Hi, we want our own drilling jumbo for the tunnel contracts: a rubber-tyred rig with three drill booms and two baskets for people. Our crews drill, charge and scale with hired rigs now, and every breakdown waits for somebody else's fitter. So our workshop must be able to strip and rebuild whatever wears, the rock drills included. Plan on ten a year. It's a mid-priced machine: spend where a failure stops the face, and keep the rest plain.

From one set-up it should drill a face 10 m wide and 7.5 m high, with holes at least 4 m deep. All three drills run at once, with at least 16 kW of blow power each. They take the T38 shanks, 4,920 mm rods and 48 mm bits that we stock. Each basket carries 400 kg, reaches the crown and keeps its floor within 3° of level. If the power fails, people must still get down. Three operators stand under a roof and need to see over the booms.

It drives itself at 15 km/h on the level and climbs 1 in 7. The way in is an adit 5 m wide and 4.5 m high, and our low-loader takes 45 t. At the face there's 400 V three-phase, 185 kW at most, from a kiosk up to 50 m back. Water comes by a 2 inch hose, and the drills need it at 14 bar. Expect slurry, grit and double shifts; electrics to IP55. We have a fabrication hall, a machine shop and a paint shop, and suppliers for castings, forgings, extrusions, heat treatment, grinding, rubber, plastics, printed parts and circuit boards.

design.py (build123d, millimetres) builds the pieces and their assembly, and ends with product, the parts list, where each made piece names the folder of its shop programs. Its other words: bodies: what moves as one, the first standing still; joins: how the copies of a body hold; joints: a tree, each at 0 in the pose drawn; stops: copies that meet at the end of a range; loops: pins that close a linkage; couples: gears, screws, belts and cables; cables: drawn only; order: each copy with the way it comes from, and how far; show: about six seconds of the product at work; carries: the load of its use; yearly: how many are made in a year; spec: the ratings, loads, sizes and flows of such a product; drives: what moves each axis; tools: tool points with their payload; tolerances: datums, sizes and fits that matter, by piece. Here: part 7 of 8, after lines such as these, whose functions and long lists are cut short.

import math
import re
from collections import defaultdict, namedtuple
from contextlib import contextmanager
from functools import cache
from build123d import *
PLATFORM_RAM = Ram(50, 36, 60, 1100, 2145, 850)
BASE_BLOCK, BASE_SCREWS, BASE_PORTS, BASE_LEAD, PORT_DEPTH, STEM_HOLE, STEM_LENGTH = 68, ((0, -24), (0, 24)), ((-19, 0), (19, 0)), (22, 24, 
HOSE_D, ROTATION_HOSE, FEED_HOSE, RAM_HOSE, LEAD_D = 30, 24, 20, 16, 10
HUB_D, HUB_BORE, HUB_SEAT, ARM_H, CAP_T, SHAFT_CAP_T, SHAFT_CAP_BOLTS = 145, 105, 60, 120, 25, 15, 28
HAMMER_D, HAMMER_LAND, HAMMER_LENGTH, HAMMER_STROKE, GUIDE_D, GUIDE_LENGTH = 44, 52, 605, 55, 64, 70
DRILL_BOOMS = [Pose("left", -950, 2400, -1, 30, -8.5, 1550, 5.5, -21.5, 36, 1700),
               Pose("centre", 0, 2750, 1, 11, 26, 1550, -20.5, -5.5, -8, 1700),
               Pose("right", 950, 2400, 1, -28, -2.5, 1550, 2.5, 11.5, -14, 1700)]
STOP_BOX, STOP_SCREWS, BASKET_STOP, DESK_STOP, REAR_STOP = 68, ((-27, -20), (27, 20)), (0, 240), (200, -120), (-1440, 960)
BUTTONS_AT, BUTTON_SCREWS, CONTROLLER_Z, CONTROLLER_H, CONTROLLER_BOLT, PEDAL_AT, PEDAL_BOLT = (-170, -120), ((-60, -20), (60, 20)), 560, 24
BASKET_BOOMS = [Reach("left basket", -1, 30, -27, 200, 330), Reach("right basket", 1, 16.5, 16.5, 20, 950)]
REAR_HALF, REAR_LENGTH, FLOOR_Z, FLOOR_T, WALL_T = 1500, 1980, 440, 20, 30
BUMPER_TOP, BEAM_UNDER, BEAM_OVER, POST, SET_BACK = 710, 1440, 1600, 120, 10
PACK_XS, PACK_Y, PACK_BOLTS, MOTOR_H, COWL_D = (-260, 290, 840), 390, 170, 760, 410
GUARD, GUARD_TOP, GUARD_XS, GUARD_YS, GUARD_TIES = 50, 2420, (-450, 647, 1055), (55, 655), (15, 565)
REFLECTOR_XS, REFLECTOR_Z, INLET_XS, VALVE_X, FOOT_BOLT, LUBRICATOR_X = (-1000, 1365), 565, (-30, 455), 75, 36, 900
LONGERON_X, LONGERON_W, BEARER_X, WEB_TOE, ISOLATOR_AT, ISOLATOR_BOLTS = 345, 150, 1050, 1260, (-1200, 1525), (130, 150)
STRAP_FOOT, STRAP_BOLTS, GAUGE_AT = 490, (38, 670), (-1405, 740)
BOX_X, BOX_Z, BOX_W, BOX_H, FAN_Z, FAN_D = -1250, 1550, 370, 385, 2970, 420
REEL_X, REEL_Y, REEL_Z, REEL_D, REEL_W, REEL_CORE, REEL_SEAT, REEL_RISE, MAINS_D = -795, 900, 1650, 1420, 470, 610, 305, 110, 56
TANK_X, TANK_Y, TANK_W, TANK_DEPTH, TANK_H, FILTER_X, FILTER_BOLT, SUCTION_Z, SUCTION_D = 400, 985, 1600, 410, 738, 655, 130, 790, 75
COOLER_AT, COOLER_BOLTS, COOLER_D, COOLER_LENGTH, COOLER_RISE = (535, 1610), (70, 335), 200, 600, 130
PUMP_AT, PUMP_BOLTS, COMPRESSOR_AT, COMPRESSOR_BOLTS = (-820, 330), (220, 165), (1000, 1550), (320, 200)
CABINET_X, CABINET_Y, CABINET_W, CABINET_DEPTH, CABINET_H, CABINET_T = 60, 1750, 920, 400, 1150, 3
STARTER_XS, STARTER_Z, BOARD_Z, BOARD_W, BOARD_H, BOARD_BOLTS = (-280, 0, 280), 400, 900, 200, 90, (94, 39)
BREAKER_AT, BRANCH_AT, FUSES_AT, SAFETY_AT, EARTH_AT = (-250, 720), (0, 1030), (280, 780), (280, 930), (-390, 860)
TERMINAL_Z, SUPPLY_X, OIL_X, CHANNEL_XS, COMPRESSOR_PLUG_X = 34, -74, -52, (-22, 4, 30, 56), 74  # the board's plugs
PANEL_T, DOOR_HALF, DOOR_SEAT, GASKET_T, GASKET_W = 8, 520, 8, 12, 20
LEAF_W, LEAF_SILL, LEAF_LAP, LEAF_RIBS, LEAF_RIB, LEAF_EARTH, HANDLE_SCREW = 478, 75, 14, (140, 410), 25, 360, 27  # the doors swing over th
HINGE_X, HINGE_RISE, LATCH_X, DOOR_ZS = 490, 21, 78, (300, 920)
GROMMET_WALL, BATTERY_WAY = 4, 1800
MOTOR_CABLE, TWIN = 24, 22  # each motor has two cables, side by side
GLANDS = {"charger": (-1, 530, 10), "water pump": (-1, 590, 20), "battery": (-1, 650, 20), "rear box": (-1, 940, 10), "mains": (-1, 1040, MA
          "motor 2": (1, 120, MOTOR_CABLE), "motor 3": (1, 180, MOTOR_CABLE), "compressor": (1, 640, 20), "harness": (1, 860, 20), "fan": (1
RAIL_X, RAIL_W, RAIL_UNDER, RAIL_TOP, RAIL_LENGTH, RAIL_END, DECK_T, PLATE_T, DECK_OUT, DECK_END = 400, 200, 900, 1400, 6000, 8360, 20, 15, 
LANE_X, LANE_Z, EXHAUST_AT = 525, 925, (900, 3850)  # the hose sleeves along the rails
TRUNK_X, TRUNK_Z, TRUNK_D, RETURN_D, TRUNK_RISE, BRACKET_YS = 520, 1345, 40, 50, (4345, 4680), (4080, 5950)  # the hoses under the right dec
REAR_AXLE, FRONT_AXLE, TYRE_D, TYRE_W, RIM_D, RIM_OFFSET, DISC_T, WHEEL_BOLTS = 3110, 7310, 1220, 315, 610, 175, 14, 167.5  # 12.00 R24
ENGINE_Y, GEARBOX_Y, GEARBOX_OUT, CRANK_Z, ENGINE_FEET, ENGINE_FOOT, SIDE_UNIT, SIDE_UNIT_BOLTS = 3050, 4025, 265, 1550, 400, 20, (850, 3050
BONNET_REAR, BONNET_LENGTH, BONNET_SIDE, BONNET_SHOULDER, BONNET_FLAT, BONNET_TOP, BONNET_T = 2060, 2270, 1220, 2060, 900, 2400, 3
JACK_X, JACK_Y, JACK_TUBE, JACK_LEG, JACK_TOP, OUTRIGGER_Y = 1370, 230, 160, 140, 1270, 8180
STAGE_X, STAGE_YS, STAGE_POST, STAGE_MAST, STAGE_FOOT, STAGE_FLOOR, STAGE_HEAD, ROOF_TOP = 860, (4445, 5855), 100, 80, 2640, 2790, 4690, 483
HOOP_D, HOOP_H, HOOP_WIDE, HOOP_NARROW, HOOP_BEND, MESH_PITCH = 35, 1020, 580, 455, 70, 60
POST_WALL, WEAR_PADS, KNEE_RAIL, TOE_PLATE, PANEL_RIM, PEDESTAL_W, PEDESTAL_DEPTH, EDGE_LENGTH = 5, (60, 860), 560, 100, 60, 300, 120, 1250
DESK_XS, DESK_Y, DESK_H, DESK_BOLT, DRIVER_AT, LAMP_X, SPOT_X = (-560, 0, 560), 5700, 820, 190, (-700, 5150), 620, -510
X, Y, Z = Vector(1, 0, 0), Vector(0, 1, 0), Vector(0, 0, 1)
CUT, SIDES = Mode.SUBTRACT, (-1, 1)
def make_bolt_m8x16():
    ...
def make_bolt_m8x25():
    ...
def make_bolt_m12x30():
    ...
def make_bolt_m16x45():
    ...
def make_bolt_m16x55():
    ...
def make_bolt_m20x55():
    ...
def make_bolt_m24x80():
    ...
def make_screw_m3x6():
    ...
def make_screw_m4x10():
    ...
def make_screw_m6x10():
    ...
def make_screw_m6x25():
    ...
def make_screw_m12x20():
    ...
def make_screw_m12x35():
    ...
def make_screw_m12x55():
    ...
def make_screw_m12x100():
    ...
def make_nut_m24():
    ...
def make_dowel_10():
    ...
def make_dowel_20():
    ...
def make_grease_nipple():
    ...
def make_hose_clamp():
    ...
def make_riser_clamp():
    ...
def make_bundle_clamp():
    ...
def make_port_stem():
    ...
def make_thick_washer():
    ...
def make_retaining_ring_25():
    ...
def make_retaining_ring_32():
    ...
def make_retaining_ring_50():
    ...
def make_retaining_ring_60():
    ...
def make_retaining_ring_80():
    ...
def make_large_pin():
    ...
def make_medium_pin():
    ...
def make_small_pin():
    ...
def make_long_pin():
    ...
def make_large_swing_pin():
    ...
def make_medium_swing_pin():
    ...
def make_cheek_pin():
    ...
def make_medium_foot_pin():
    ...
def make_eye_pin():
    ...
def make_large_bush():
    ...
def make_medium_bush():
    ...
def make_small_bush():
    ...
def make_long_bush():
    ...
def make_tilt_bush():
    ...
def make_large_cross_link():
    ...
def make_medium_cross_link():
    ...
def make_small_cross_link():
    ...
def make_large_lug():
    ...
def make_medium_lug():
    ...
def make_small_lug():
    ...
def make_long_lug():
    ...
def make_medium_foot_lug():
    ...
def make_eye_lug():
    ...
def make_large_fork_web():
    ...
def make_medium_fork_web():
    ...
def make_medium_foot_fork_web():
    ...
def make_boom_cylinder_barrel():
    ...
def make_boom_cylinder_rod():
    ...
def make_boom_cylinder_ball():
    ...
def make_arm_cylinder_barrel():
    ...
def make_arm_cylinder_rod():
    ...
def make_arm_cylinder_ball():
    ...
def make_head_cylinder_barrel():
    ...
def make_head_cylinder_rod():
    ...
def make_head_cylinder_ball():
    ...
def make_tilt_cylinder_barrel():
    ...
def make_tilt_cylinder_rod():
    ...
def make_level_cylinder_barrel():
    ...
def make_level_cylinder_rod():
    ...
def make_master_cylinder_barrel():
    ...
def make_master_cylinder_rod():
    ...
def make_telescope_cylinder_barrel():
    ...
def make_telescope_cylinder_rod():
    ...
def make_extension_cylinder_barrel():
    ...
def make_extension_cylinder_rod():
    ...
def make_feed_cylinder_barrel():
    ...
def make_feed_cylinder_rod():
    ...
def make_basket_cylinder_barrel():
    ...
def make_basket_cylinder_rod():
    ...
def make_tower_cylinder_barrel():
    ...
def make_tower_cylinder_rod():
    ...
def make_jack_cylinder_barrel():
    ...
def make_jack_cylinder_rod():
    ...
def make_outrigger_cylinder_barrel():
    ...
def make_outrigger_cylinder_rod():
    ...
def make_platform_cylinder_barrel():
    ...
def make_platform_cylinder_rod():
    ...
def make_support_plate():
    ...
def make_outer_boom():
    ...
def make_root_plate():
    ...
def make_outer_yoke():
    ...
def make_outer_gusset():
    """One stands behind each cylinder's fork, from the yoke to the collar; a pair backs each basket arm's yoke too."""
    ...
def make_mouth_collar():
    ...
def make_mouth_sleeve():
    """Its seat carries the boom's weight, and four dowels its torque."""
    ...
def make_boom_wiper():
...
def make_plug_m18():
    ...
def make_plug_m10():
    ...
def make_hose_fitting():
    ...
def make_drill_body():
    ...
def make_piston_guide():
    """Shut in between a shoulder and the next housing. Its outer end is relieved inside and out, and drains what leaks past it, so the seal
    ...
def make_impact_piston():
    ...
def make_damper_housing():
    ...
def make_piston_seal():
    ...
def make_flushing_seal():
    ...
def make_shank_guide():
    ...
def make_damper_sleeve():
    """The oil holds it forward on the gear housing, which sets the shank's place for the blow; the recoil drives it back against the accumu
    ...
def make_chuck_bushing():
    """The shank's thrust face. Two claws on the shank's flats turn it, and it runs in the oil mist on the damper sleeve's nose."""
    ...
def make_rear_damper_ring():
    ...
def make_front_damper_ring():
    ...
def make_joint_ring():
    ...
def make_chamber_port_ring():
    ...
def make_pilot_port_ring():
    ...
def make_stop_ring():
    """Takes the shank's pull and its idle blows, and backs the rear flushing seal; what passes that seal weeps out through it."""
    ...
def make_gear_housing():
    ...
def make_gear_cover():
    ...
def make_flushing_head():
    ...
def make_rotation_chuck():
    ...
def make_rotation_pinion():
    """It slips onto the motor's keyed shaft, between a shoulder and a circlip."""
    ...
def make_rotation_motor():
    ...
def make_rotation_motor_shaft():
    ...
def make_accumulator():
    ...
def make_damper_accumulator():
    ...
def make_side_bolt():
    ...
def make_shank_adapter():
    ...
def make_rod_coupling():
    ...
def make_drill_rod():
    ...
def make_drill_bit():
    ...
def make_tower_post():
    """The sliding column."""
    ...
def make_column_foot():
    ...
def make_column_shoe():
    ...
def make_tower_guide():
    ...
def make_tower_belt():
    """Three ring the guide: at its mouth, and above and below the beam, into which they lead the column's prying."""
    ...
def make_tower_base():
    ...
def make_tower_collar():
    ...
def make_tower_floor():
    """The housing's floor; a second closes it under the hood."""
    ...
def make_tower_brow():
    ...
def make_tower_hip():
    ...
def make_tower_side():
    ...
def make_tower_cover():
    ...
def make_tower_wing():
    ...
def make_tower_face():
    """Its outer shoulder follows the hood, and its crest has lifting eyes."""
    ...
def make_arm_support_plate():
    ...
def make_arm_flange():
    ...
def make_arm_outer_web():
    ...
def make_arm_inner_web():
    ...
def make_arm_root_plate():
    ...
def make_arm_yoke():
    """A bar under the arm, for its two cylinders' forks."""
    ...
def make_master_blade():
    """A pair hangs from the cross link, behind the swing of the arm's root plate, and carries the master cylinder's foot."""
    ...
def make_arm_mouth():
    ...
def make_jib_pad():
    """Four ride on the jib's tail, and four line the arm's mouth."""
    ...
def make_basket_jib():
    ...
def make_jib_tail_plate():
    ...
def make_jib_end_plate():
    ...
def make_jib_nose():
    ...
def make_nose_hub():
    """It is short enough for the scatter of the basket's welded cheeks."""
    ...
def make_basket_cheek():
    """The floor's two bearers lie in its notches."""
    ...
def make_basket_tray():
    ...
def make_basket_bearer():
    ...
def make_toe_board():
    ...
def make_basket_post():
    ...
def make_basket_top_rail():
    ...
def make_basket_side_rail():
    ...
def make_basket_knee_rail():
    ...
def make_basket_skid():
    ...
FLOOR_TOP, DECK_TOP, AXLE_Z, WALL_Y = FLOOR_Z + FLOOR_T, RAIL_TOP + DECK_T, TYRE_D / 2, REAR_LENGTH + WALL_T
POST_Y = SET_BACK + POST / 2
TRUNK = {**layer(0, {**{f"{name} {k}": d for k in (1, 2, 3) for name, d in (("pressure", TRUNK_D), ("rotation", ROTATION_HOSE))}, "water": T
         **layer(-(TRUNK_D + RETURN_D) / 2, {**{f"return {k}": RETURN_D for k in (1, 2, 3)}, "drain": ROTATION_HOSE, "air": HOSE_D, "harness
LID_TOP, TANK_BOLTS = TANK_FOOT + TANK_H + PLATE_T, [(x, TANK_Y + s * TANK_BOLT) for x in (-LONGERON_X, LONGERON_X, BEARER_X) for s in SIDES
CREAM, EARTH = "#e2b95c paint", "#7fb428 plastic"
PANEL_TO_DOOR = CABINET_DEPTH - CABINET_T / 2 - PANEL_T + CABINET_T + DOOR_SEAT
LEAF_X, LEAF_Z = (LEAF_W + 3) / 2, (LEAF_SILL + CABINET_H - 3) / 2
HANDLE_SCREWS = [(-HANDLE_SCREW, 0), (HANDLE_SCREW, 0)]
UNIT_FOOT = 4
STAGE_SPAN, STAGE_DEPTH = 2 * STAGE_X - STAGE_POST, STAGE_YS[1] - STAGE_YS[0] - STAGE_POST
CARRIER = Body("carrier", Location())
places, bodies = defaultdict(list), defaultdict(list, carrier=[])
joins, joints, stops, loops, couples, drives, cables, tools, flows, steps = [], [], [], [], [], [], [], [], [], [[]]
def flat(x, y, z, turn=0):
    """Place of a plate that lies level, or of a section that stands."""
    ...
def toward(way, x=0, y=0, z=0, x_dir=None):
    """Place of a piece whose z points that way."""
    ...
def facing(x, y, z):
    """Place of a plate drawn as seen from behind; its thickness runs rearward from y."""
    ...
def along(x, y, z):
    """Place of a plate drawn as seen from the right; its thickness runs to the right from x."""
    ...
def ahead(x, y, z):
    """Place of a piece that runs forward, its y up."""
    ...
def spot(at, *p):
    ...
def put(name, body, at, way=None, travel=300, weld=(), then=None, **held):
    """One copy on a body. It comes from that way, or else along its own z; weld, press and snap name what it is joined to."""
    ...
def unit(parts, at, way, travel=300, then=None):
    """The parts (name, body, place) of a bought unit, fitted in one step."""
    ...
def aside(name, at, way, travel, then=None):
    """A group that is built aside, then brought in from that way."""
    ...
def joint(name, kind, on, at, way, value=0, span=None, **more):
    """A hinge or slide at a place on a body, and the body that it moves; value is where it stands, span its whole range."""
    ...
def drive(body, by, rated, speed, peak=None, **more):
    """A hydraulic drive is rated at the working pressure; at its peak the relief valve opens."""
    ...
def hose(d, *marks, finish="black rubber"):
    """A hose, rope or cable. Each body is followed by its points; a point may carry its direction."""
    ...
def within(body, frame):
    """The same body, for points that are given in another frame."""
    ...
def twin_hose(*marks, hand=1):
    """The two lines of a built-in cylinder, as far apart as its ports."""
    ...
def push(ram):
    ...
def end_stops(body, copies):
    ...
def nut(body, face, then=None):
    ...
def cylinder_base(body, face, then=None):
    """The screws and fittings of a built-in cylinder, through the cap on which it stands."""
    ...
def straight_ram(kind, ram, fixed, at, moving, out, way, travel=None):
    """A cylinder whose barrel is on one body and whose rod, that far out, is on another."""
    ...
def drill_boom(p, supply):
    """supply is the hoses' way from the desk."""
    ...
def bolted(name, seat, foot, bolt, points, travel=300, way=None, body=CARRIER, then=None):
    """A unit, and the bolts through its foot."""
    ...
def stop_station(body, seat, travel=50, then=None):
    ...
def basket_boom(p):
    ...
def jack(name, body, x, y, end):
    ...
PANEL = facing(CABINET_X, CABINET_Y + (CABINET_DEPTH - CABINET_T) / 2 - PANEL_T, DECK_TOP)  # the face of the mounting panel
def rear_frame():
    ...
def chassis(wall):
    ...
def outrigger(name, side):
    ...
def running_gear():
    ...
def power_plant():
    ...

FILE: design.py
def cabinet_door(name, side):
    """A leaf on two hinges, with two latches that catch behind the mullion."""
    face, tag, axis = PANEL * Pos(0, 0, PANEL_TO_DOOR), name.lower(), Pos(side * HINGE_X, 0, HINGE_RISE - DOOR_SEAT)
    put("Door gasket", CARRIER, face * Pos(side * LEAF_X, 0, -(DOOR_SEAT + GASKET_T) / 2), travel=70, then=Z * 1200, glue="Door frame-1")
    leaf = within(joint(tag, "hinge", CARRIER, face * axis, Y * side, 0, (0, 90), after={f"{tag} latch {k}": 90 for k in (1, 2)}), axis.inverse())
    swing = joints[-1]
    with aside(tag, face, X * side, 11, (Y * -70, Z * 1200)):
        sheet = put(name, leaf, Pos())
        for x in LEAF_RIBS:
            put("Door rib", leaf, ahead(side * x, LEAF_SILL + 50, -LEAF_RIB / 2), -Z, 50, weld=sheet)
        put("Earth stud", leaf, toward(-Z, side * LEAF_EARTH, EARTH_AT[1]), travel=30, weld=sheet)
        for k, z in enumerate(DOOR_ZS, 1):
            seat = flat(side * LATCH_X, z, 0, 90 + 90 * side)
            cam = joint(f"{tag} latch {k}", "hinge", leaf, seat, Z)
            joints[-1]["holds_by"] = case, catch = unit([("Latch case", leaf, seat), ("Latch cam", cam, Pos())], face, -Z, 50)
            joins.append([case, sheet, "weld"])
    if side < 0:
        bolted("Breaker handle", Pos(*BREAKER_AT, CABINET_T), 4, "Screw M4x10", HANDLE_SCREWS, 60, body=leaf, then=Z * 700)
    for z in DOOR_ZS:
        seat = axis * toward(-Y * side, 0, z, 0, X * side)
        halves = unit([("Hinge base", CARRIER, face * seat), ("Hinge strap", leaf, seat)], face, Z, 50)
        joins.extend([half, other, "weld"] for half, other in zip(halves, ("Door frame-1", sheet)))
    swing["holds_by"] = [catch, "Door frame-1"]
    stops.extend([{"joint": tag, "at": 0, "between": [sheet, "Door seat-1"]}, {"joint": tag, "at": 90, "between": halves}])
    hose(6, within(CARRIER, PANEL), (side * abs(EARTH_AT[0]), EARTH_AT[1], 20, Z), (side * LEAF_EARTH, EARTH_AT[1] - 170, PANEL_TO_DOOR / 2, Z), leaf, (side * LEAF_EARTH, EARTH_AT[1], -20, Z), finish=EARTH)


def guarded_hoop(kind, stage, seat, floor):
    """A hoop with its knee rail and toe plate; the seat's z points outward."""
    put(f"{kind} guard panel", stage, seat * Pos(0, 0, HOOP_D / 2), weld=[put(f"{kind} rail hoop", stage, seat, weld=floor), floor])


def platform():
    stage = joint("platform lift", "slide", CARRIER, Pos(0, 0, -PLATFORM_RAM.stroke), Z, PLATFORM_RAM.stroke, (0, PLATFORM_RAM.stroke))
    rams = [straight_ram("Platform", PLATFORM_RAM, CARRIER, Pos(s * STAGE_X, y, DECK_TOP + CAP_T) * Rot(90, 0, 0), stage, PLATFORM_RAM.stroke, Y, 2250) for s, y in zip(SIDES, STAGE_YS)]
    for s, y in zip(SIDES, STAGE_YS):
        cylinder_base(CARRIER, toward(-Z, s * STAGE_X, y, DECK_TOP + CAP_T))
    under, middle = STAGE_FLOOR - 6, sum(STAGE_YS) / 2
    desks = [flat(x, DESK_Y, STAGE_FLOOR) for x in DESK_XS] + [flat(*DRIVER_AT, STAGE_FLOOR, 90)]
    with aside("platform", stage.at, Z, 2300):
        floor = put("Platform floor", stage, flat(0, middle, under))
        beams = [put("Floor beam", stage, along(-STAGE_SPAN / 2, y, under - 50), -Z, weld=floor) for y in STAGE_YS]
        sides = [put("Floor side beam", stage, ahead(s * STAGE_X, middle - STAGE_DEPTH / 2, under - 50), -Z, weld=floor) for s in SIDES]
        for desk in desks:
            put("Desk top", stage, desk * Pos(0, 0, DESK_H), weld=put("Desk pedestal", stage, desk, weld=floor))
        tops = []
        for y, beam in zip(STAGE_YS, beams):
            seats = [flat(s * STAGE_X, y, STAGE_FOOT, math.degrees(math.atan2(math.copysign(1, y - middle), s)) - 45) for s in SIDES]
            posts = [put("Platform post", stage, seat, weld=[beam, edge]) for seat, edge in zip(seats, sides)]
            for seat, post in zip(seats, posts):  # on its two outer faces
                for way, z in [(way, z) for way in (X, Y) for z in WEAR_PADS]:
                    put("Wear pad", stage, seat * toward(way, *(way * STAGE_POST / 2 + Z * z)), travel=20, weld=post)
            lintel = put("Roof beam", stage, along(-STAGE_SPAN / 2, y, STAGE_HEAD - 25), Z, weld=posts)
            tops += [put("Post cap", stage, flat(s * STAGE_X, y, STAGE_HEAD), weld=post) for s, post in zip(SIDES, posts)]
            tops.append(put("Roof fascia", stage, facing(0, y + 3, 0), Z, weld=lintel))
        put("Platform roof", stage, ahead(0, STAGE_YS[0] - STAGE_POST / 2, 0), Z, weld=tops)
        x = -STAGE_SPAN / 2 + 30
        for kind, width, meshed in (("Wide", HOOP_WIDE, True), ("Narrow", HOOP_NARROW, False), ("Narrow", HOOP_NARROW, True)):
            seat = facing(x + width / 2, STAGE_YS[0], STAGE_FLOOR)
            rail = put(f"{kind} rail hoop", stage, seat, weld=floor)
            if meshed:
                put(f"{kind} mesh", stage, seat * Pos(0, 0, HOOP_D / 2), weld=[rail, floor])
            else:  # a rope at the knee
                hose(8, stage, *[(x + u, STAGE_YS[0], STAGE_FLOOR + KNEE_RAIL - drop) for u, drop in ((HOOP_D / 2, 40), (width / 2, 55), (width - HOOP_D / 2, 40))], finish="steel")
            guarded_hoop(kind, stage, ahead(x + width / 2, STAGE_YS[1], STAGE_FLOOR), floor)
            x += width + HOOP_D + 5
        for s, k in ((-1, -1), (-1, 1), (1, 1)):  # the fourth bay is the way in, at the ladder
            guarded_hoop("Wide", stage, toward(X * s, s * STAGE_X, middle + k * (HOOP_WIDE / 2 + 30), STAGE_FLOOR, Y * s), floor)
        edges = [along(-EDGE_LENGTH / 2, y, under - 100) for y in STAGE_YS] + [ahead(s * STAGE_X, middle - EDGE_LENGTH / 2, under - 100) for s in SIDES]
        for at, beam in zip(edges, beams + sides):  # they stop the platform if it comes down on someone
            put("Safety edge", stage, at, -Z, 50, glue=beam)
    for s, y in zip(SIDES, STAGE_YS):
        nut(stage, flat(s * STAGE_X, y, STAGE_HEAD + CAP_T))
    over_rail = Y * 1500
    bolted("Brake pedal", flat(*PEDAL_AT, STAGE_FLOOR), 8, "Bolt M8x16", [(-PEDAL_BOLT, 0), (PEDAL_BOLT, 0)], 300, body=stage, then=X * 700 + Z * 1000)
    for desk, name in zip(desks, ["Drill valve bank"] * len(DESK_XS) + ["Driving valve bank"]):
        top = desk * Pos(0, 0, DESK_H + PLATE_T)
        bolted("Boom controller", desk * facing(0, -PEDESTAL_DEPTH / 2, CONTROLLER_Z), UNIT_FOOT, "Screw M6x10", [(-CONTROLLER_BOLT, 0), (CONTROLLER_BOLT, 0)], 140, body=stage, then=Z * 600)
        stop_station(stage, top * Pos(*DESK_STOP), 400, over_rail)
        bolted("Button station", top * Pos(*BUTTONS_AT), 4, "Screw M4x10", BUTTON_SCREWS, 400, body=stage, then=over_rail)
        bolted(name, top, 15, "Bolt M12x30", [(-DESK_BOLT, 0), (DESK_BOLT, 0)], 400, body=stage, then=over_rail - X * desk.position.X / 5)
        hose(LEAD_D, within(stage, top), (80, -70, 30, -Y), (DESK_STOP[0] - STOP_BOX / 2, DESK_STOP[1], 14, X))
        hose(LEAD_D, within(stage, top), (-30, -70, 30, -Y), (BUTTONS_AT[0] + 70, BUTTONS_AT[1], 14, -X))
        hose(16, within(stage, top), (20, -70, 50, -Y), (20, -190, -20, -Z), (20, -90, CONTROLLER_Z + CONTROLLER_H / 2 - DESK_H - PLATE_T, -Z))  # solenoids and encoders
    hose(16, stage, (PEDAL_AT[0], PEDAL_AT[1] + 80, STAGE_FLOOR + 35, Y), (DRIVER_AT[0] + 200, DRIVER_AT[1] - 110, STAGE_FLOOR + 300, Z), (DRIVER_AT[0] + 190, DRIVER_AT[1] - 70, STAGE_FLOOR + DESK_H + 30),
         (DRIVER_AT[0] + 70, DRIVER_AT[1] - 70, STAGE_FLOOR + DESK_H + 80, -X))  # brakes
    for at in edges:
        x, y, z = spot(at, 0, -15, 0)
        hose(6, stage, (x, y, z), (x * 0.7, (y + DRIVER_AT[1]) / 2, z), (DRIVER_AT[0], DRIVER_AT[1] + 90, STAGE_FLOOR - 60, Z), (DRIVER_AT[0], DRIVER_AT[1] + 90, STAGE_FLOOR + DESK_H + PLATE_T, Z))
    for rise in (HOOP_H - 100, HOOP_H / 2):  # ropes that hook across the way in
        hose(8, stage, (STAGE_X, middle + 12, STAGE_FLOOR + rise), (STAGE_X, middle - 330, STAGE_FLOOR + rise - 40), (STAGE_X, STAGE_YS[0] + STAGE_POST / 2, STAGE_FLOOR + rise), finish="steel")
    for side in SIDES:
        put("Floodlight", stage, Pos(side * LAMP_X, STAGE_YS[0], STAGE_HEAD - 50) * Rot(0, 180, 0), travel=40)
    put("Spot lamp", stage, facing(SPOT_X, STAGE_YS[0] - 35, STAGE_HEAD - 25), travel=40)
    end_stops(stage, rams[0])
    drive(stage, rams[0], 2 * push(PLATFORM_RAM), 100)
    return stage


DESK_TOP = STAGE_FLOOR + DESK_H + PLATE_T


DESK_WAYS = {"pressure": (45, -27), "return": (50, 22), "rotation": (80, -32), "drain": (110, -32)}  # in a pedestal: toward the side away from the boom's bundle, and forward


def trunk(stage, name, desk):
    """A line of the trunk: under the right deck, up through it, flat under the platform, and up that desk's pedestal."""
    (_, lane, level), (inward, forward) = TRUNK[name], DESK_WAYS.get(name.split()[0], (105, 20))
    x, y, z, low, out = DESK_XS[desk] - DRILL_BOOMS[desk].hand * inward, DESK_Y + forward, TRUNK_Z + level, DECK_TOP + RETURN_D + TRUNK_D / 2 + 4 + level, lane - TRUNK_X
    across = [(x + 130, 5250 + out / 2, low, Y - X)] * (x < DESK_XS[1] + 100)
    return [(lane, REAR_LENGTH - 60, z, Y), (lane, WALL_Y + 100, z, Y), (lane, REAR_AXLE, z + 27, Y), (lane, BRACKET_YS[0] - 50, z, Y), (lane, TRUNK_RISE[0] - 150, z, Y), (lane, TRUNK_RISE[1] - 30, low, Y),
            (lane - 50, 4900 + out * 0.7, low, Y - X * 0.6), *across, stage, (x, y, STAGE_FLOOR - 150, Z), (x, y, DESK_TOP, Z)]


def from_desk(stage, desk):
    """The stations of a boom's bundle: down its desk's pedestal, and forward in a bight."""
    at = Pos(desk, DESK_Y, 0)
    return [within(stage, at), (62, 10, DESK_TOP, -Z), (62, 10, STAGE_FLOOR - 150, -Z), within(CARRIER, at), (90, 0, DECK_TOP + 290, -Z), (130, 200, DECK_TOP + 90, Y),
            *[(110, 360, DECK_TOP + 270, Z)] * (desk == 0)]  # the centre boom's rises behind the console's ties


def hydraulics(stage):
    """From the tank through the pumps to the desks, and from each desk back through cooler and filter; water and air go the same way."""
    c, tank, (u, v), cooler = CARRIER, TANK_Y - TANK_DEPTH / 2, COOLER_AT, FLOOR_TOP + COOLER_RISE
    crown, rear = cooler + COOLER_D / 2, v - COOLER_LENGTH / 2
    for k, x in enumerate(PACK_XS):
        hose(SUCTION_D + 12, c, (x, PACK_Y + 82, SUCTION_Z, Y), (x, tank - 130, SUCTION_Z, Y))
        for name, start, aside_by, drop in ((f"pressure {k + 1}", (x, PACK_Y + 150, 1170), 10, 0), (f"rotation {k + 1}", (x + 50, PACK_Y + 70, 1000), 50, 34)):
            y = tank - 35 + 44 * (2 - k)
            hose(TRUNK[name][0], c, (*start, Y + Z * 0.6), (x + aside_by, tank - 75, 1390 + drop / 2, Z), (x + 190, y, 1555 - drop, X), (1130, y, 1550 - drop, X), (1290 + 44 * k, TANK_Y + 100, 1470 - drop, Y - Z * 0.4),
                 (900 + 44 * k, 1500 + 25 * k, 1380 - drop, Y * 0.6 - X), *trunk(stage, name, k))
        hose(RETURN_D, c, (u, v + 60 - 70 * k, crown, Z), (u + 30 * k, v + 60 - 60 * k, 1000, Z), *trunk(stage, f"return {k + 1}", k))
    hose(76, c, (u, rear + 70, crown, Z), (FILTER_X + 30, rear + 20, 1560, Z), (FILTER_X, TANK_Y + 75, 1820, -Y))
    hose(ROTATION_HOSE, c, (FILTER_X + 75, TANK_Y, LID_TOP + 60, X), (FILTER_X + 190, TANK_Y + 200, LID_TOP + 50, Y), (780, 1560, 1250, Y), *trunk(stage, "drain", 2))  # leak oil, past the filter's element
    hose(TRUNK_D, c, (PUMP_AT[0] + 200, PUMP_AT[1] + 150, 930, Y), (-380, 690, 940, X), (380, 690, 940, X), (u, 640, 760, -Z), (u, 820, cooler - 40, Y), (u, rear, cooler - 40, Y))  # water
    hose(TRUNK_D, c, (u, v + 220, crown, Z), (u + 240, v + 130, 1170, Z), *trunk(stage, "water", 1))
    hose(HOSE_D, c, (COMPRESSOR_AT[0] + 165, COMPRESSOR_AT[1] - 110, 1000, -Y), (1200, 1270, 1300, Z), (1130, 900, 2300), (LUBRICATOR_X + 85, GUARD_YS[1], GUARD_TOP + 150, -X))  # air
    hose(HOSE_D, c, (LUBRICATOR_X + 30, GUARD_YS[1] + 60, GUARD_TOP + 80, Y), (1000, 1100, 2150), (860, 1500, 1500), *trunk(stage, "air", 0))
    for x, beyond in zip(DESK_XS, DESK_XS[1:]):  # from desk to desk: water, air, drain, the diesel pump's oil and the harness
        for d, y, z in ((TRUNK_D, 45, 62), (HOSE_D, 5, 66), (ROTATION_HOSE, -28, 70), (ROTATION_HOSE, -55, 70), (20, 58, 25)):
            hose(d, stage, (x + 165, DESK_Y + y, DESK_TOP + z, X), (beyond - 165, DESK_Y + y, DESK_TOP + z, X))
    hose(ROTATION_HOSE, stage, (DRIVER_AT[0] - 50, DRIVER_AT[1] + 165, DESK_TOP + 75, Y), (-835, DESK_Y - 165, DESK_TOP + 85, Y), (DESK_XS[0] - 165, DESK_Y - 55, DESK_TOP + 70, X))  # the changeover


def carrier_hoses(stage):
    """A sleeve along each rail joins tank, diesel pump and driver's desk to jacks, outriggers, platform, reel, baskets, steering and brakes."""
    c, (x, y) = CARRIER, DRIVER_AT
    starts = [(REEL_X - REEL_SEAT - 170, REEL_Y, REEL_Z - 80, -Z)], [(PACK_XS[2], 560, SUCTION_Z, X), (1250, 650, 680)]
    for s, start, stand in zip(SIDES, starts, STAGE_YS):
        lane = lambda at, *way: (s * LANE_X, at, LANE_Z, *way)
        hose(HOSE_D, c, *start, (s * 1420, 1300, 600, Y), (s * 1380, 1780, 640), (s * 1000, 1860, 820, -X * s), (s * 630, 1860, LANE_Z), lane(REAR_LENGTH, Y), lane(OUTRIGGER_Y + 100, Y))
        hose(HOSE_D, stage, (x, y + s * 40, DESK_TOP, -Z), (x, y + s * 40, STAGE_FLOOR - 150, -Z), c, (-330, y + 50 + s * 25, DECK_TOP + 140), (s * 100 - 50, y + 100, 1200), (s * 330, y + 180, 830), lane(y + 410, Y))
        twin_hose(c, (STAGE_X, stand, DECK_TOP + CAP_T - STEM_LENGTH, -Z), (STAGE_X - 60, stand - 20, 1130, -Z - X * 0.6), (LANE_X + 20, stand - 150, LANE_Z, -Y - X, -Z), hand=s)  # platform
    hose(HOSE_D, c, (200, 2660, 1250, X - Z * 2), (250, 2640, 960, -Z), (400, 2570, 815), (LANE_X, 2380, LANE_Z, -Y))  # diesel pump
    for axle in (REAR_AXLE, FRONT_AXLE):  # steering and brakes
        hose(RAM_HOSE, c, (-LANE_X, axle - 750, LANE_Z, Y - Z), (-380, axle - 480, 760), (-250, axle - 115, AXLE_Z, Y))
    hose(12, c, (SIDE_UNIT[0] - 210, 2800, 1500, -X), (260, 2850, 1600, -X))  # fuel
    hose(80, c, (340, ENGINE_Y + 350, 1950, Y), (630, 3770, 1850), (*EXHAUST_AT, DECK_TOP, -Z), (*EXHAUST_AT, 1000, -Z), finish="steel")  # exhaust

def services():
    """Water and mains from the tunnel, and the hoses that hang at the rear."""
    c, inlet, grey = CARRIER, BUMPER_TOP + 130, "#7d8786 rubber"
    hose(60, c, (INLET_XS[0], -40, inlet, -Y - Z * 0.6), (-120, -240, 570), (-230, -340, 330), (-560, -720, 32, -X - Y), (-1300, -1300, 32), (-2000, -1900, 32), finish=grey)
    hose(60, c, (INLET_XS[1], -40, inlet, -Y - Z * 0.6), (445, -190, 610, -Z - Y * 0.2), (375, -220, 400), finish=grey)
    for d, start, end in ((90, (-100, -215, 610), (-140, -262, 525)), (90, (398, -213, 462), (368, -222, 380)), (60, (1460, -40, 885), (1495, -40, 1010))):  # claw couplings
        hose(d, c, start, end, finish="steel")
    hose(LEAD_D, c, (GAUGE_AT[0], 20, GAUGE_AT[1], Y), (-1230, 150, 770, X), (-760, 120, 800, X), (PUMP_AT[0] + 200, PUMP_AT[1] - 125, 840, Y))  # to the gauge
    for z, drop in ((1225, 5), (1160, 110)):  # the case drains and the pilot line, from pump to pump
        for left, right in zip(PACK_XS, PACK_XS[1:]):
            hose(RAM_HOSE if z > 1200 else 12, c, (left + 164, PACK_Y - 45, z, X), ((left + right) / 2, PACK_Y - 55, z - drop / 2, X), (right - 164, PACK_Y - 45, z, X))
    for x in PACK_XS:  # steel pipes from each gear pump to the regulator and to the port plate
        for s in SIDES:
            hose(12, c, (x + s * 119, PACK_Y, 945, X * s), (x + s * 185, PACK_Y - 70, 1020, Z - Y), (x + s * 130, PACK_Y - 135, 1150, Z - X * s), (x + s * 45, PACK_Y - 125, 1167, -X * s), finish="blackened steel")
        hose(12, c, (x - 112, PACK_Y - 60, 820, -X), (x - 175, PACK_Y - 55, 870, Z), (x - 119, PACK_Y - 20, 930, X), finish="blackened steel")
    hose(44, c, (INLET_XS[1] - 52, POST_Y, inlet + 5, -X), (INLET_XS[0] + 52, POST_Y, inlet + 5, -X))  # the second inlet feeds the same line
    hose(MAINS_D, c, (-870, REEL_Y - 340, REEL_Z + 400, -Y * 4 - Z * 3.4), (-870, 250, 1660), (-870, 20, 1440), (-865, -90, 1050, -Z), (-860, -150, 560), (-730, -300, 180), (-450, -520, 30, X - Y), (-60, -900, 30, X - Y), finish=grey)
    hose(70, c, (-490, 60, BUMPER_TOP, Z), (-530, -10, 1000), (-720, -45, 1125), (-960, -45, 1112, -X), (-1190, -45, 1190), finish="#3a3f3e rubber")
    hose(44, c, (INLET_XS[0], POST_Y + 110, inlet + 5, Y), (-45, 440, inlet - 75), (15, 560, inlet + 50, Z + X * 0.5), (85, 440, inlet + 195), (VALVE_X, POST_Y + 100, inlet + 125, -Y))
    hose(44, c, (VALVE_X - 46, POST_Y + 68, inlet + 125, -X + Y * 0.3), (-260, 235, inlet + 100, -X + Y * 0.3), (PUMP_AT[0] + 270, PUMP_AT[1], 930, -X))
    hose(28, c, (300, 230, 1290, -Y), (300, -30, 1420), (360, -40, 1585), (556, -40, 1675), (770, -40, 1525), (1000, -40, 1335), (1270, -40, 1180), (1400, -40, 1010), (1290, -40, 878), (1110, -30, 865), (1020, 120, 1000), (990, 330, 1200))
    hose(24, c, (370, 235, 1230, -Y), (370, -60, 1420), (430, -72, 1575), (590, -72, 1650), (800, -72, 1500), (960, -60, 1290), (930, 235, 1230, Y))
    hose(28, c, (780, 310, 790, -Y), (830, 0, 735), (1070, -40, 650), (1290, -40, 695), (1440, -40, 840), (1495, -40, 1005))
    coil = [(-1275 + (115 - 10 * k) * math.sin(a), -25 - 26 * k - 4 * a, 870 + (345 - 25 * k) * math.cos(a)) for k in range(2) for a in (math.tau * n / 8 for n in range(8))]
    hose(22, c, (-1160, -15, 1460, -Z - Y * 0.3), (-1190, -30, 1300), *coil[1:], (-1240, -85, 1205, X), (-1112, -40, 1000), (-1104, -25, 595), finish="#4a4a44 rubber")  # wash-down hose
    hose(60, c, (-1155, -32, 1490), (-1175, -32, 1350), finish="#4a4a44 rubber")  # its nozzle


def wiring(stage):
    c, panel = CARRIER, PANEL.position.Y
    on_panel = lambda x, z, out, *way: (CABINET_X + x, panel - out, DECK_TOP + z, *way)
    terminal = lambda x, up: on_panel(x, BOARD_Z + up * (TERMINAL_Z + 5), 20, Z * up - Y * 0.3)
    fuse = lambda x, up: on_panel(FUSES_AT[0] + x, FUSES_AT[1] + up * 45, 45, Z * up - Y * 0.4)
    safety = lambda x, up, out=1: on_panel(SAFETY_AT[0] + x, SAFETY_AT[1] + up * 50, 60, Z * up * out)
    branch = lambda x: on_panel(BRANCH_AT[0] + x, BRANCH_AT[1] - 20, 70, -Y)
    gland = lambda name, out=1, y=0: (CABINET_X + GLANDS[name][0] * CABINET_W / 2, CABINET_Y + y, DECK_TOP + GLANDS[name][1], X * GLANDS[name][0] * out)
    top, low, (u, v), box = STARTER_Z + 150, STARTER_Z - 150, ISOLATOR_AT, FLOOR_TOP + 650
    hose(MAINS_D, c, (REEL_X + REEL_SEAT - 15, REEL_Y + 105, REEL_Z, Y), (-515, 1520, 1690, Y), (-700, 1700, 1660, -X), (-900, 1700, 1640, -X), (u + 30, v + 10, box + 380), (u, v - 100, box, -Z))
    hose(MAINS_D, c, (u, v + 110, box, Z), (u + 150, 1800, 1520), (-790, 1800, 2150, Z), gland("mains", -1), on_panel(BREAKER_AT[0], BREAKER_AT[1] + 100, 70, Y * 0.4 + X * 0.3 - Z))
    hose(16, c, on_panel(BREAKER_AT[0] - 70, BREAKER_AT[1] + 70, 60, -X), on_panel(*EARTH_AT, 12, Z + Y * 0.5), finish=EARTH)
    hose(16, c, on_panel(BREAKER_AT[0] + 70, BREAKER_AT[1] + 30, 70, X), on_panel(-115, 820, 60, Z), on_panel(-135, 960, 45, Z), on_panel(BRANCH_AT[0] - 70, BRANCH_AT[1], 45, X))
    for k, (x, pack) in enumerate(zip(STARTER_XS, PACK_XS)):
        feeder = [on_panel(BREAKER_AT[0] + 70, top + 60 + 40 * k, 70, X), on_panel(x - 60 - 40 * k, top + 60 + 40 * k, 70, X)] if k else [on_panel(x, BREAKER_AT[1] - 100, 70, -Z)]
        hose(32, c, *feeder, on_panel(x, top, 70, -Z))
        side, lane, name = (1, 1, -1)[k], (15, 535, 595)[k], f"motor {k + 1}"
        for j in SIDES:  # the starts of the windings, and their ends
            hose(MOTOR_CABLE, c, on_panel(x + j * 30, low, 60, -Z - Y * 0.5), *[on_panel(x + 200, GLANDS[name][1], panel - CABINET_Y - j * TWIN, X)] * (k < 2), gland(name, 1, j * TWIN),
                 (800 + j * 14, 1500, 1700 + 40 * k, -Y), (790 + j * 14, TANK_Y, 1900 + 45 * k, -Y), (FILTER_X, 860 - j * 14, 1850 + 45 * k, -X - Z * 0.5), (lane + j * 13, 660, 1690 + 20 * k, -Y - Z * 0.3), (lane + j * 13, 400, 1655 + 10 * k, -Y),
                 (lane + j * 13, 235, 1735, Z - Y), (pack + side * 102, 185 + j * 16, 1880, Z * 0.5 - X * side))
        hose(6, c, terminal(CHANNEL_XS[k], -1), on_panel((CHANNEL_XS[k] + x + 80) / 2, top + 100, 20 + 8 * k), on_panel(x + 80, top, 30, -Z))  # coil
    for k, x in enumerate((CHANNEL_XS[3], COMPRESSOR_PLUG_X)):  # the coils of water pump and compressor
        hose(6, c, terminal(x, -1), on_panel(125 + 10 * k, BOARD_Z - 50, 45, Z), on_panel(BRANCH_AT[0] + 70, BRANCH_AT[1] + 15 * k, 45, -X))
    hose(20, c, branch(45), on_panel(190, 780, 230), gland("compressor"), (900, 1700, 1700), (COMPRESSOR_AT[0] - 100, COMPRESSOR_AT[1], FLOOR_TOP + 620, -Z))
    hose(20, c, branch(-45), on_panel(-130, 720, 240), gland("water pump"), (-620, 1860, 1500, -Z), (-700, 1500, 700), (-900, 750, 700), (PUMP_AT[0] - 80, PUMP_AT[1] + 145, 900, -Y))
    for d, x, marks in ((20, -5, [fuse(-40, -1), on_panel(100, 650, 180, -X), gland("battery")]), (LEAD_D, 10, [branch(0), on_panel(-110, 660, 280), gland("charger")])):
        x -= SIDE_UNIT[0]
        hose(d, c, *marks, (x, BONNET_REAR - 20, BATTERY_WAY, Y), (x, 2400, BATTERY_WAY, Y), (x, SIDE_UNIT[1] - 350, DECK_TOP + 280, -Z))
    hose(20, c, (210 - SIDE_UNIT[0], 3250, 1600, X), (-260, 3300, 1520, X))  # the diesel's starter, alternator and fuel valve
    hose(LEAD_D, c, fuse(-20, 1), safety(-20, -1, -1))  # the safety relay's supply, and its contact for the diesel's fuel valve
    hose(6, c, safety(-55, -1), on_panel(60, BOARD_Z - 110, 70, -X), terminal(SUPPLY_X, -1)[:3] + (Z + Y * 0.3,))
    hose(LEAD_D, c, safety(-55, 1), on_panel(170, 1050, 140, -X), on_panel(-200, 1000, 160, -X), gland("rear box"), (-1150, 1700, 2000), (BOX_X - 150, 600, 1800), (BOX_X, 260, BOX_Z + 90, -Y), (BOX_X, SET_BACK + POST, BOX_Z + 90, -Y))
    hose(LEAD_D, c, (BOX_X - 150, 20, BOX_Z - BOX_H / 2, -Z - Y * 0.5), (REAR_STOP[0], -14, 1230, -Z), (REAR_STOP[0], -14, REAR_STOP[1] + STOP_BOX / 2, -Z))
    hose(LEAD_D, c, terminal(OIL_X, 1), on_panel(OIL_X + 5, BOARD_Z + 72, 70, -Y), on_panel(OIL_X + 50, BOARD_Z + 85, 170), on_panel(220, 1010, 200), gland("oil switches"), (760, 1400, 2500), (FILTER_X, TANK_Y + 95, 2520, -Y))
    for x in CHANNEL_XS:  # the start and stop buttons, on into the harness
        hose(6, c, terminal(x, 1), on_panel(x + 70, BOARD_Z + 60, 110, X), on_panel(330, GLANDS["harness"][1] + 20, 180, X), gland("harness"))
    hose(6, c, safety(50, 1), on_panel(385, 970, 130, -Z), gland("harness"))  # the stop loop's two channels and the reset buttons
    hose(LEAD_D, c, fuse(30, -1), gland("fan"), (680, 1560, 2500, Z - Y * 0.5), (450, 1250, 2680), (GUARD_TIES[0] + 60, 700, 2740), (GUARD_TIES[0], 445, FAN_Z, -Y))
    hose(20, c, (*fuse(40, 1)[:3], Z * 0.4 - Y), gland("harness"), (800, 1640, DECK_TOP + 480, -Z), *trunk(stage, "harness", 2))
    desk, roof, post = STAGE_FLOOR + DESK_H, STAGE_HEAD - 65, (STAGE_X - STAGE_POST / 2 - 14, STAGE_YS[1] - 55)
    hose(LEAD_D, stage, (DRIVER_AT[0] - 40, DRIVER_AT[1] + 165, DESK_TOP + 50, Y), (-825, 5520, DESK_TOP + 60, Y), (-815, DESK_Y - 50, DESK_TOP + 55, X + Y), (DESK_XS[0] - 165, DESK_Y - 35, DESK_TOP + 50, X))  # stop loop of driver and baskets
    hose(LEAD_D, stage, (DESK_XS[2] + 165, DESK_Y + 40, DESK_TOP + 55, X), (*post, desk + 260, Z), (*post, roof - 250, Z))
    y = STAGE_YS[0]  # lamps
    hose(LEAD_D, stage, (*post, roof - 250, Z), (post[0] - 6, DESK_Y - 200, roof - 20, -Y), (post[0] - 6, y, roof - 40, -Y), (LAMP_X + 120, y - 150, roof - 100), (LAMP_X + 30, y - 80, roof - 100, Y))
    hose(LEAD_D, stage, (LAMP_X - 30, y - 80, roof - 100, -Y), (LAMP_X - 150, y - 125, roof - 50), (0, y - 45, roof + 30, -X), (150 - LAMP_X, y - 125, roof - 50), (30 - LAMP_X, y - 80, roof - 100, Y))
    hose(6, stage, (150 - LAMP_X, STAGE_YS[0] - 125, roof - 50, Z), (SPOT_X + 30, STAGE_YS[0] - 85, STAGE_HEAD - 60, Z - X))


chassis(rear_frame())
running_gear()
for name, side in (("left", -1), ("right", 1)):
    jack(f"{name} rear jack", CARRIER, side * JACK_X, JACK_Y, (side * 1420, 1300, 600, Y))
    outrigger(name, side)
power_plant()
STAGE = platform()
for boom in BASKET_BOOMS:
    basket_boom(boom)
for boom, desk in zip(DRILL_BOOMS, DESK_XS):
    drill_boom(boom, from_desk(STAGE, desk))
hydraulics(STAGE)
carrier_hoses(STAGE)
services()
wiring(STAGE)


def parallel(tag, swing, lift, out, roll, tilt, extension):
    """A boom's move to the next hole: the head turns back by as much as the root turns, so the feed stays parallel."""
    return {f"{tag} swing": swing, f"{tag} head swing": -swing, f"{tag} lift": lift, f"{tag} head tilt": -lift, f"{tag} telescope": out,
            f"{tag} roll-over": roll, f"{tag} feed tilt": tilt, f"{tag} feed extension": extension}


def raised(tag, swing, lift, out):
    return {f"{tag} swing": swing, f"{tag} lift": lift, f"{tag} telescope": out}


TO_THE_FACE = {"left feed": 2200, **parallel("centre", -8, 3, -100, 10, 0, 100), **parallel("right", 16, -10, -250, 50, 5, -300),
               **raised("right basket", 8, 14, 1200), "right basket column": -250, "platform lift": -500}
DRILLING = {"left feed": 4400, "centre feed": 3600, "right feed": 3600, "right rotation": 720, "right impact": -HAMMER_STROKE, "fan": 720}

if __name__ == "__main__":
    assembly = Compound(children=[
        *[at * make_bolt_m8x16() for at in places["Bolt M8x16"]],  # Bolt M8x16
        *[at * make_bolt_m8x25() for at in places["Bolt M8x25"]],  # Bolt M8x25
        *[at * make_bolt_m12x30() for at in places["Bolt M12x30"]],  # Bolt M12x30
        *[at * make_bolt_m16x45() for at in places["Bolt M16x45"]],  # Bolt M16x45
        *[at * make_bolt_m16x55() for at in places["Bolt M16x55"]],  # Bolt M16x55
        *[at * make_bolt_m20x55() for at in places["Bolt M20x55"]],  # Bolt M20x55
        *[at * make_bolt_m24x80() for at in places["Bolt M24x80"]],  # Bolt M24x80
        *[at * make_screw_m3x6() for at in places["Screw M3x6"]],  # Screw M3x6
        *[at * make_screw_m4x10() for at in places["Screw M4x10"]],  # Screw M4x10
        *[at * make_screw_m6x10() for at in places["Screw M6x10"]],  # Screw M6x10
        *[at * make_screw_m6x25() for at in places["Screw M6x25"]],  # Screw M6x25
        *[at * make_screw_m12x20() for at in places["Screw M12x20"]],  # Screw M12x20
        *[at * make_screw_m12x35() for at in places["Screw M12x35"]],  # Screw M12x35
        *[at * make_screw_m12x55() for at in places["Screw M12x55"]],  # Screw M12x55
        *[at * make_screw_m12x100() for at in places["Screw M12x100"]],  # Screw M12x100
        *[at * make_nut_m24() for at in places["Nut M24"]],  # Nut M24
        *[at * make_dowel_10() for at in places["Dowel 10"]],  # Dowel 10
        *[at * make_dowel_20() for at in places["Dowel 20"]],  # Dowel 20
        *[at * make_grease_nipple() for at in places["Grease nipple"]],  # Grease nipple
        *[at * make_hose_clamp() for at in places["Hose clamp"]],  # Hose clamp
        *[at * make_riser_clamp() for at in places["Riser clamp"]],  # Riser clamp
        *[at * make_bundle_clamp() for at in places["Bundle clamp"]],  # Bundle clamp
        *[at * make_port_stem() for at in places["Port stem"]],  # Port stem
        *[at * make_thick_washer() for at in places["Thick washer"]],  # Thick washer
        *[at * make_retaining_ring_25() for at in places["Retaining ring 25"]],  # Retaining ring 25
        *[at * make_retaining_ring_32() for at in places["Retaining ring 32"]],  # Retaining ring 32
        *[at * make_retaining_ring_50() for at in places["Retaining ring 50"]],  # Retaining ring 50
        *[at * make_retaining_ring_60() for at in places["Retaining ring 60"]],  # Retaining ring 60
        *[at * make_retaining_ring_80() for at in places["Retaining ring 80"]],  # Retaining ring 80
        *[at * make_large_pin() for at in places["Large pin"]],  # Large pin
        *[at * make_medium_pin() for at in places["Medium pin"]],  # Medium pin
        *[at * make_small_pin() for at in places["Small pin"]],  # Small pin
        *[at * make_long_pin() for at in places["Long pin"]],  # Long pin
        *[at * make_large_swing_pin() for at in places["Large swing pin"]],  # Large swing pin
        *[at * make_medium_swing_pin() for at in places["Medium swing pin"]],  # Medium swing pin
        *[at * make_cheek_pin() for at in places["Cheek pin"]],  # Cheek pin
        *[at * make_medium_foot_pin() for at in places["Medium foot pin"]],  # Medium foot pin
        *[at * make_eye_pin() for at in places["Eye pin"]],  # Eye pin
        *[at * make_large_bush() for at in places["Large bush"]],  # Large bush
        *[at * make_medium_bush() for at in places["Medium bush"]],  # Medium bush
        *[at * make_small_bush() for at in places["Small bush"]],  # Small bush
        *[at * make_long_bush() for at in places["Long bush"]],  # Long bush
        *[at * make_tilt_bush() for at in places["Tilt bush"]],  # Tilt bush
        *[at * make_large_cross_link() for at in places["Large cross link"]],  # Large cross link
        *[at * make_medium_cross_link() for at in places["Medium cross link"]],  # Medium cross link
        *[at * make_small_cross_link() for at in places["Small cross link"]],  # Small cross link
        *[at * make_large_lug() for at in places["Large lug"]],  # Large lug
        *[at * make_medium_lug() for at in places["Medium lug"]],  # Medium lug
        *[at * make_small_lug() for at in places["Small lug"]],  # Small lug
        *[at * make_long_lug() for at in places["Long lug"]],  # Long lug
        *[at * make_medium_foot_lug() for at in places["Medium foot lug"]],  # Medium foot lug
        *[at * make_eye_lug() for at in places["Eye lug"]],  # Eye lug
        *[at * make_large_fork_web() for at in places["Large fork web"]],  # Large fork web
        *[at * make_medium_fork_web() for at in places["Medium fork web"]],  # Medium fork web
        *[at * make_medium_foot_fork_web() for at in places["Medium foot fork web"]],  # Medium foot fork web
        *[at * make_boom_cylinder_barrel() for at in places["Boom cylinder barrel"]],  # Boom cylinder barrel
        *[at * make_boom_cylinder_rod() for at in places["Boom cylinder rod"]],  # Boom cylinder rod
        *[at * make_boom_cylinder_ball() for at in places["Boom cylinder ball"]],  # Boom cylinder ball
        *[at * make_arm_cylinder_barrel() for at in places["Arm cylinder barrel"]],  # Arm cylinder barrel
        *[at * make_arm_cylinder_rod() for at in places["Arm cylinder rod"]],  # Arm cylinder rod
        *[at * make_arm_cylinder_ball() for at in places["Arm cylinder ball"]],  # Arm cylinder ball
        *[at * make_head_cylinder_barrel() for at in places["Head cylinder barrel"]],  # Head cylinder barrel
        *[at * make_head_cylinder_rod() for at in places["Head cylinder rod"]],  # Head cylinder rod
        *[at * make_head_cylinder_ball() for at in places["Head cylinder ball"]],  # Head cylinder ball
        *[at * make_tilt_cylinder_barrel() for at in places["Tilt cylinder barrel"]],  # Tilt cylinder barrel
        *[at * make_tilt_cylinder_rod() for at in places["Tilt cylinder rod"]],  # Tilt cylinder rod
        *[at * make_level_cylinder_barrel() for at in places["Level cylinder barrel"]],  # Level cylinder barrel
        *[at * make_level_cylinder_rod() for at in places["Level cylinder rod"]],  # Level cylinder rod
        *[at * make_master_cylinder_barrel() for at in places["Master cylinder barrel"]],  # Master cylinder barrel
        *[at * make_master_cylinder_rod() for at in places["Master cylinder rod"]],  # Master cylinder rod
        *[at * make_telescope_cylinder_barrel() for at in places["Telescope cylinder barrel"]],  # Telescope cylinder barrel
        *[at * make_telescope_cylinder_rod() for at in places["Telescope cylinder rod"]],  # Telescope cylinder rod
        *[at * make_extension_cylinder_barrel() for at in places["Extension cylinder barrel"]],  # Extension cylinder barrel
        *[at * make_extension_cylinder_rod() for at in places["Extension cylinder rod"]],  # Extension cylinder rod
        *[at * make_feed_cylinder_barrel() for at in places["Feed cylinder barrel"]],  # Feed cylinder barrel
        *[at * make_feed_cylinder_rod() for at in places["Feed cylinder rod"]],  # Feed cylinder rod
        *[at * make_basket_cylinder_barrel() for at in places["Basket cylinder barrel"]],  # Basket cylinder barrel
        *[at * make_basket_cylinder_rod() for at in places["Basket cylinder rod"]],  # Basket cylinder rod
        *[at * make_tower_cylinder_barrel() for at in places["Tower cylinder barrel"]],  # Tower cylinder barrel
        *[at * make_tower_cylinder_rod() for at in places["Tower cylinder rod"]],  # Tower cylinder rod
        *[at * make_jack_cylinder_barrel() for at in places["Jack cylinder barrel"]],  # Jack cylinder barrel
        *[at * make_jack_cylinder_rod() for at in places["Jack cylinder rod"]],  # Jack cylinder rod
        *[at * make_outrigger_cylinder_barrel() for at in places["Outrigger cylinder barrel"]],  # Outrigger cylinder barrel
        *[at * make_outrigger_cylinder_rod() for at in places["Outrigger cylinder rod"]],  # Outrigger cylinder rod
        *[at * make_platform_cylinder_barrel() for at in places["Platform cylinder barrel"]],  # Platform cylinder barrel
        *[at * make_platform_cylinder_rod() for at in places["Platform cylinder rod"]],  # Platform cylinder rod
        *[at * make_support_plate() for at in places["Support plate"]],  # Support plate
        *[at * make_outer_boom() for at in places["Outer boom"]],  # Outer boom
        *[at * make_root_plate() for at in places["Root plate"]],  # Root plate
        *[at * make_outer_yoke() for at in places["Outer yoke"]],  # Outer yoke
        *[at * make_outer_gusset() for at in places["Outer gusset"]],  # Outer gusset
        *[at * make_mouth_collar() for at in places["Mouth collar"]],  # Mouth collar
        *[at * make_mouth_sleeve() for at in places["Mouth sleeve"]],  # Mouth sleeve
        *[at * make_boom_wiper() for at in places["Boom wiper"]],  # Boom wiper
        *[at * make_boom_scraper() for at in places["Boom scraper"]],  # Boom scraper
        *[at * make_inner_boom() for at in places["Inner boom"]],  # Inner boom
        *[at * make_boom_key() for at in places["Boom key"]],  # Boom key
        *[at * make_tail_ring() for at in places["Tail ring"]],  # Tail ring
        *[at * make_wrist_plate() for at in places["Wrist plate"]],  # Wrist plate
        *[at * make_inner_yoke() for at in places["Inner yoke"]],  # Inner yoke
        *[at * make_head_plate() for at in places["Head plate"]],  # Head plate
        *[at * make_roll_actuator_case() for at in places["Roll actuator case"]],  # Roll actuator case
        *[at * make_roll_actuator_shaft() for at in places["Roll actuator shaft"]],  # Roll actuator shaft
        *[at * make_casing_flange() for at in places["Casing flange"]],  # Casing flange
        *[at * make_casing_cheek() for at in places["Casing cheek"]],  # Casing cheek
        *[at * make_tilt_shaft() for at in places["Tilt shaft"]],  # Tilt shaft
        *[at * make_tilt_shaft_cap() for at in places["Tilt shaft cap"]],  # Tilt shaft cap
        *[at * make_holder_hub() for at in places["Holder hub"]],  # Holder hub
        *[at * make_holder_web() for at in places["Holder web"]],  # Holder web
        *[at * make_holder_tube() for at in places["Holder tube"]],  # Holder tube
        *[at * make_tube_cap() for at in places["Tube cap"]],  # Tube cap
        *[at * make_holder_rear_cap() for at in places["Holder rear cap"]],  # Holder rear cap
        *[at * make_tilt_arm() for at in places["Tilt arm"]],  # Tilt arm
        *[at * make_holder_saddle() for at in places["Holder saddle"]],  # Holder saddle
        *[at * make_feed_beam() for at in places["Feed beam"]],  # Feed beam
        *[at * make_guide_strip() for at in places["Guide strip"]],  # Guide strip
        *[at * make_slide_block() for at in places["Slide block"]],  # Slide block
        *[at * make_slide_pad() for at in places["Slide pad"]],  # Slide pad
        *[at * make_rear_end_plate() for at in places["Rear end plate"]],  # Rear end plate
        *[at * make_front_end_plate() for at in places["Front end plate"]],  # Front end plate
        *[at * make_sheave_cheek() for at in places["Sheave cheek"]],  # Sheave cheek
        *[at * make_rope_adjuster() for at in places["Rope adjuster"]],  # Rope adjuster
        *[at * make_guide_rope_adjuster() for at in places["Guide rope adjuster"]],  # Guide rope adjuster
        *[at * make_rope_peg() for at in places["Rope peg"]],  # Rope peg
        *[at * make_feed_guard() for at in places["Feed guard"]],  # Feed guard
        *[at * make_nose_plate() for at in places["Nose plate"]],  # Nose plate
        *[at * make_nose_buffer() for at in places["Nose buffer"]],  # Nose buffer
        *[at * make_end_sheave() for at in places["End sheave"]],  # End sheave
        *[at * make_runner_sheave() for at in places["Runner sheave"]],  # Runner sheave
        *[at * make_guide_sheave() for at in places["Guide sheave"]],  # Guide sheave
        *[at * make_sheave_bush() for at in places["Sheave bush"]],  # Sheave bush
        *[at * make_guide_sheave_bush() for at in places["Guide sheave bush"]],  # Guide sheave bush
        *[at * make_sheave_pin() for at in places["Sheave pin"]],  # Sheave pin
        *[at * make_runner_pin() for at in places["Runner pin"]],  # Runner pin
        *[at * make_sheave_runner() for at in places["Sheave runner"]],  # Sheave runner
        *[at * make_cylinder_saddle() for at in places["Cylinder saddle"]],  # Cylinder saddle
        *[at * make_cradle() for at in places["Cradle"]],  # Cradle
        *[at * make_rope_anchor() for at in places["Rope anchor"]],  # Rope anchor
        *[at * make_guide_carriage() for at in places["Guide carriage"]],  # Guide carriage
        *[at * make_guide_rope_lug() for at in places["Guide rope lug"]],  # Guide rope lug
        *[at * make_hose_arm() for at in places["Hose arm"]],  # Hose arm
        *[at * make_hose_arm_foot() for at in places["Hose arm foot"]],  # Hose arm foot
        *[at * make_middle_rod_guide() for at in places["Middle rod guide"]],  # Middle rod guide
        *[at * make_rod_bush() for at in places["Rod bush"]],  # Rod bush
        *[at * make_hose_drum() for at in places["Hose drum"]],  # Hose drum
        *[at * make_drum_flange() for at in places["Drum flange"]],  # Drum flange
        *[at * make_drum_cheek() for at in places["Drum cheek"]],  # Drum cheek
        *[at * make_drum_pin() for at in places["Drum pin"]],  # Drum pin
        *[at * make_back_head() for at in places["Back head"]],  # Back head
        *[at * make_breather() for at in places["Breather"]],  # Breather
        *[at * make_percussion_valve() for at in places["Percussion valve"]],  # Percussion valve
        *[at * make_valve_spool() for at in places["Valve spool"]],  # Valve spool
        *[at * make_valve_liner() for at in places["Valve liner"]],  # Valve liner
        *[at * make_plug_m36() for at in places["Plug M36"]],  # Plug M36
        *[at * make_plug_m18() for at in places["Plug M18"]],  # Plug M18
        *[at * make_plug_m10() for at in places["Plug M10"]],  # Plug M10
        *[at * make_hose_fitting() for at in places["Hose fitting"]],  # Hose fitting
        *[at * make_drill_body() for at in places["Drill body"]],  # Drill body
        *[at * make_piston_guide() for at in places["Piston guide"]],  # Piston guide
        *[at * make_impact_piston() for at in places["Impact piston"]],  # Impact piston
        *[at * make_damper_housing() for at in places["Damper housing"]],  # Damper housing
        *[at * make_piston_seal() for at in places["Piston seal"]],  # Piston seal
        *[at * make_flushing_seal() for at in places["Flushing seal"]],  # Flushing seal
        *[at * make_shank_guide() for at in places["Shank guide"]],  # Shank guide
        *[at * make_damper_sleeve() for at in places["Damper sleeve"]],  # Damper sleeve
        *[at * make_chuck_bushing() for at in places["Chuck bushing"]],  # Chuck bushing
        *[at * make_rear_damper_ring() for at in places["Rear damper ring"]],  # Rear damper ring
        *[at * make_front_damper_ring() for at in places["Front damper ring"]],  # Front damper ring
        *[at * make_joint_ring() for at in places["Joint ring"]],  # Joint ring
        *[at * make_chamber_port_ring() for at in places["Chamber port ring"]],  # Chamber port ring
        *[at * make_pilot_port_ring() for at in places["Pilot port ring"]],  # Pilot port ring
        *[at * make_stop_ring() for at in places["Stop ring"]],  # Stop ring
        *[at * make_gear_housing() for at in places["Gear housing"]],  # Gear housing
        *[at * make_gear_cover() for at in places["Gear cover"]],  # Gear cover
        *[at * make_flushing_head() for at in places["Flushing head"]],  # Flushing head
        *[at * make_rotation_chuck() for at in places["Rotation chuck"]],  # Rotation chuck
        *[at * make_rotation_pinion() for at in places["Rotation pinion"]],  # Rotation pinion
        *[at * make_rotation_motor() for at in places["Rotation motor"]],  # Rotation motor
        *[at * make_rotation_motor_shaft() for at in places["Rotation motor shaft"]],  # Rotation motor shaft
        *[at * make_accumulator() for at in places["Accumulator"]],  # Accumulator
        *[at * make_damper_accumulator() for at in places["Damper accumulator"]],  # Damper accumulator
        *[at * make_side_bolt() for at in places["Side bolt"]],  # Side bolt
        *[at * make_shank_adapter() for at in places["Shank adapter"]],  # Shank adapter
        *[at * make_rod_coupling() for at in places["Rod coupling"]],  # Rod coupling
        *[at * make_drill_rod() for at in places["Drill rod"]],  # Drill rod
        *[at * make_drill_bit() for at in places["Drill bit"]],  # Drill bit
        *[at * make_tower_post() for at in places["Tower post"]],  # Tower post
        *[at * make_column_foot() for at in places["Column foot"]],  # Column foot
        *[at * make_column_shoe() for at in places["Column shoe"]],  # Column shoe
        *[at * make_tower_guide() for at in places["Tower guide"]],  # Tower guide
        *[at * make_tower_belt() for at in places["Tower belt"]],  # Tower belt
        *[at * make_tower_base() for at in places["Tower base"]],  # Tower base
        *[at * make_tower_collar() for at in places["Tower collar"]],  # Tower collar
        *[at * make_tower_floor() for at in places["Tower floor"]],  # Tower floor
        *[at * make_tower_brow() for at in places["Tower brow"]],  # Tower brow
        *[at * make_tower_hip() for at in places["Tower hip"]],  # Tower hip
        *[at * make_tower_side() for at in places["Tower side"]],  # Tower side
        *[at * make_tower_cover() for at in places["Tower cover"]],  # Tower cover
        *[at * make_tower_wing() for at in places["Tower wing"]],  # Tower wing
        *[at * make_tower_face() for at in places["Tower face"]],  # Tower face
        *[at * make_arm_support_plate() for at in places["Arm support plate"]],  # Arm support plate
        *[at * make_arm_flange() for at in places["Arm flange"]],  # Arm flange
        *[at * make_arm_outer_web() for at in places["Arm outer web"]],  # Arm outer web
        *[at * make_arm_inner_web() for at in places["Arm inner web"]],  # Arm inner web
        *[at * make_arm_root_plate() for at in places["Arm root plate"]],  # Arm root plate
        *[at * make_arm_yoke() for at in places["Arm yoke"]],  # Arm yoke
        *[at * make_master_blade() for at in places["Master blade"]],  # Master blade
        *[at * make_arm_mouth() for at in places["Arm mouth"]],  # Arm mouth
        *[at * make_jib_pad() for at in places["Jib pad"]],  # Jib pad

        *[at * make_basket_jib() for at in places["Basket jib"]],  # Basket jib
        *[at * make_jib_tail_plate() for at in places["Jib tail plate"]],  # Jib tail plate
        *[at * make_jib_end_plate() for at in places["Jib end plate"]],  # Jib end plate
        *[at * make_jib_nose() for at in places["Jib nose"]],  # Jib nose
        *[at * make_nose_hub() for at in places["Nose hub"]],  # Nose hub
        *[at * make_basket_cheek() for at in places["Basket cheek"]],  # Basket cheek
        *[at * make_basket_tray() for at in places["Basket tray"]],  # Basket tray
        *[at * make_basket_bearer() for at in places["Basket bearer"]],  # Basket bearer
        *[at * make_toe_board() for at in places["Toe board"]],  # Toe board
        *[at * make_basket_post() for at in places["Basket post"]],  # Basket post
        *[at * make_basket_top_rail() for at in places["Basket top rail"]],  # Basket top rail
        *[at * make_basket_side_rail() for at in places["Basket side rail"]],  # Basket side rail
        *[at * make_basket_knee_rail() for at in places["Basket knee rail"]],  # Basket knee rail
        *[at * make_basket_skid() for at in places["Basket skid"]],  # Basket skid
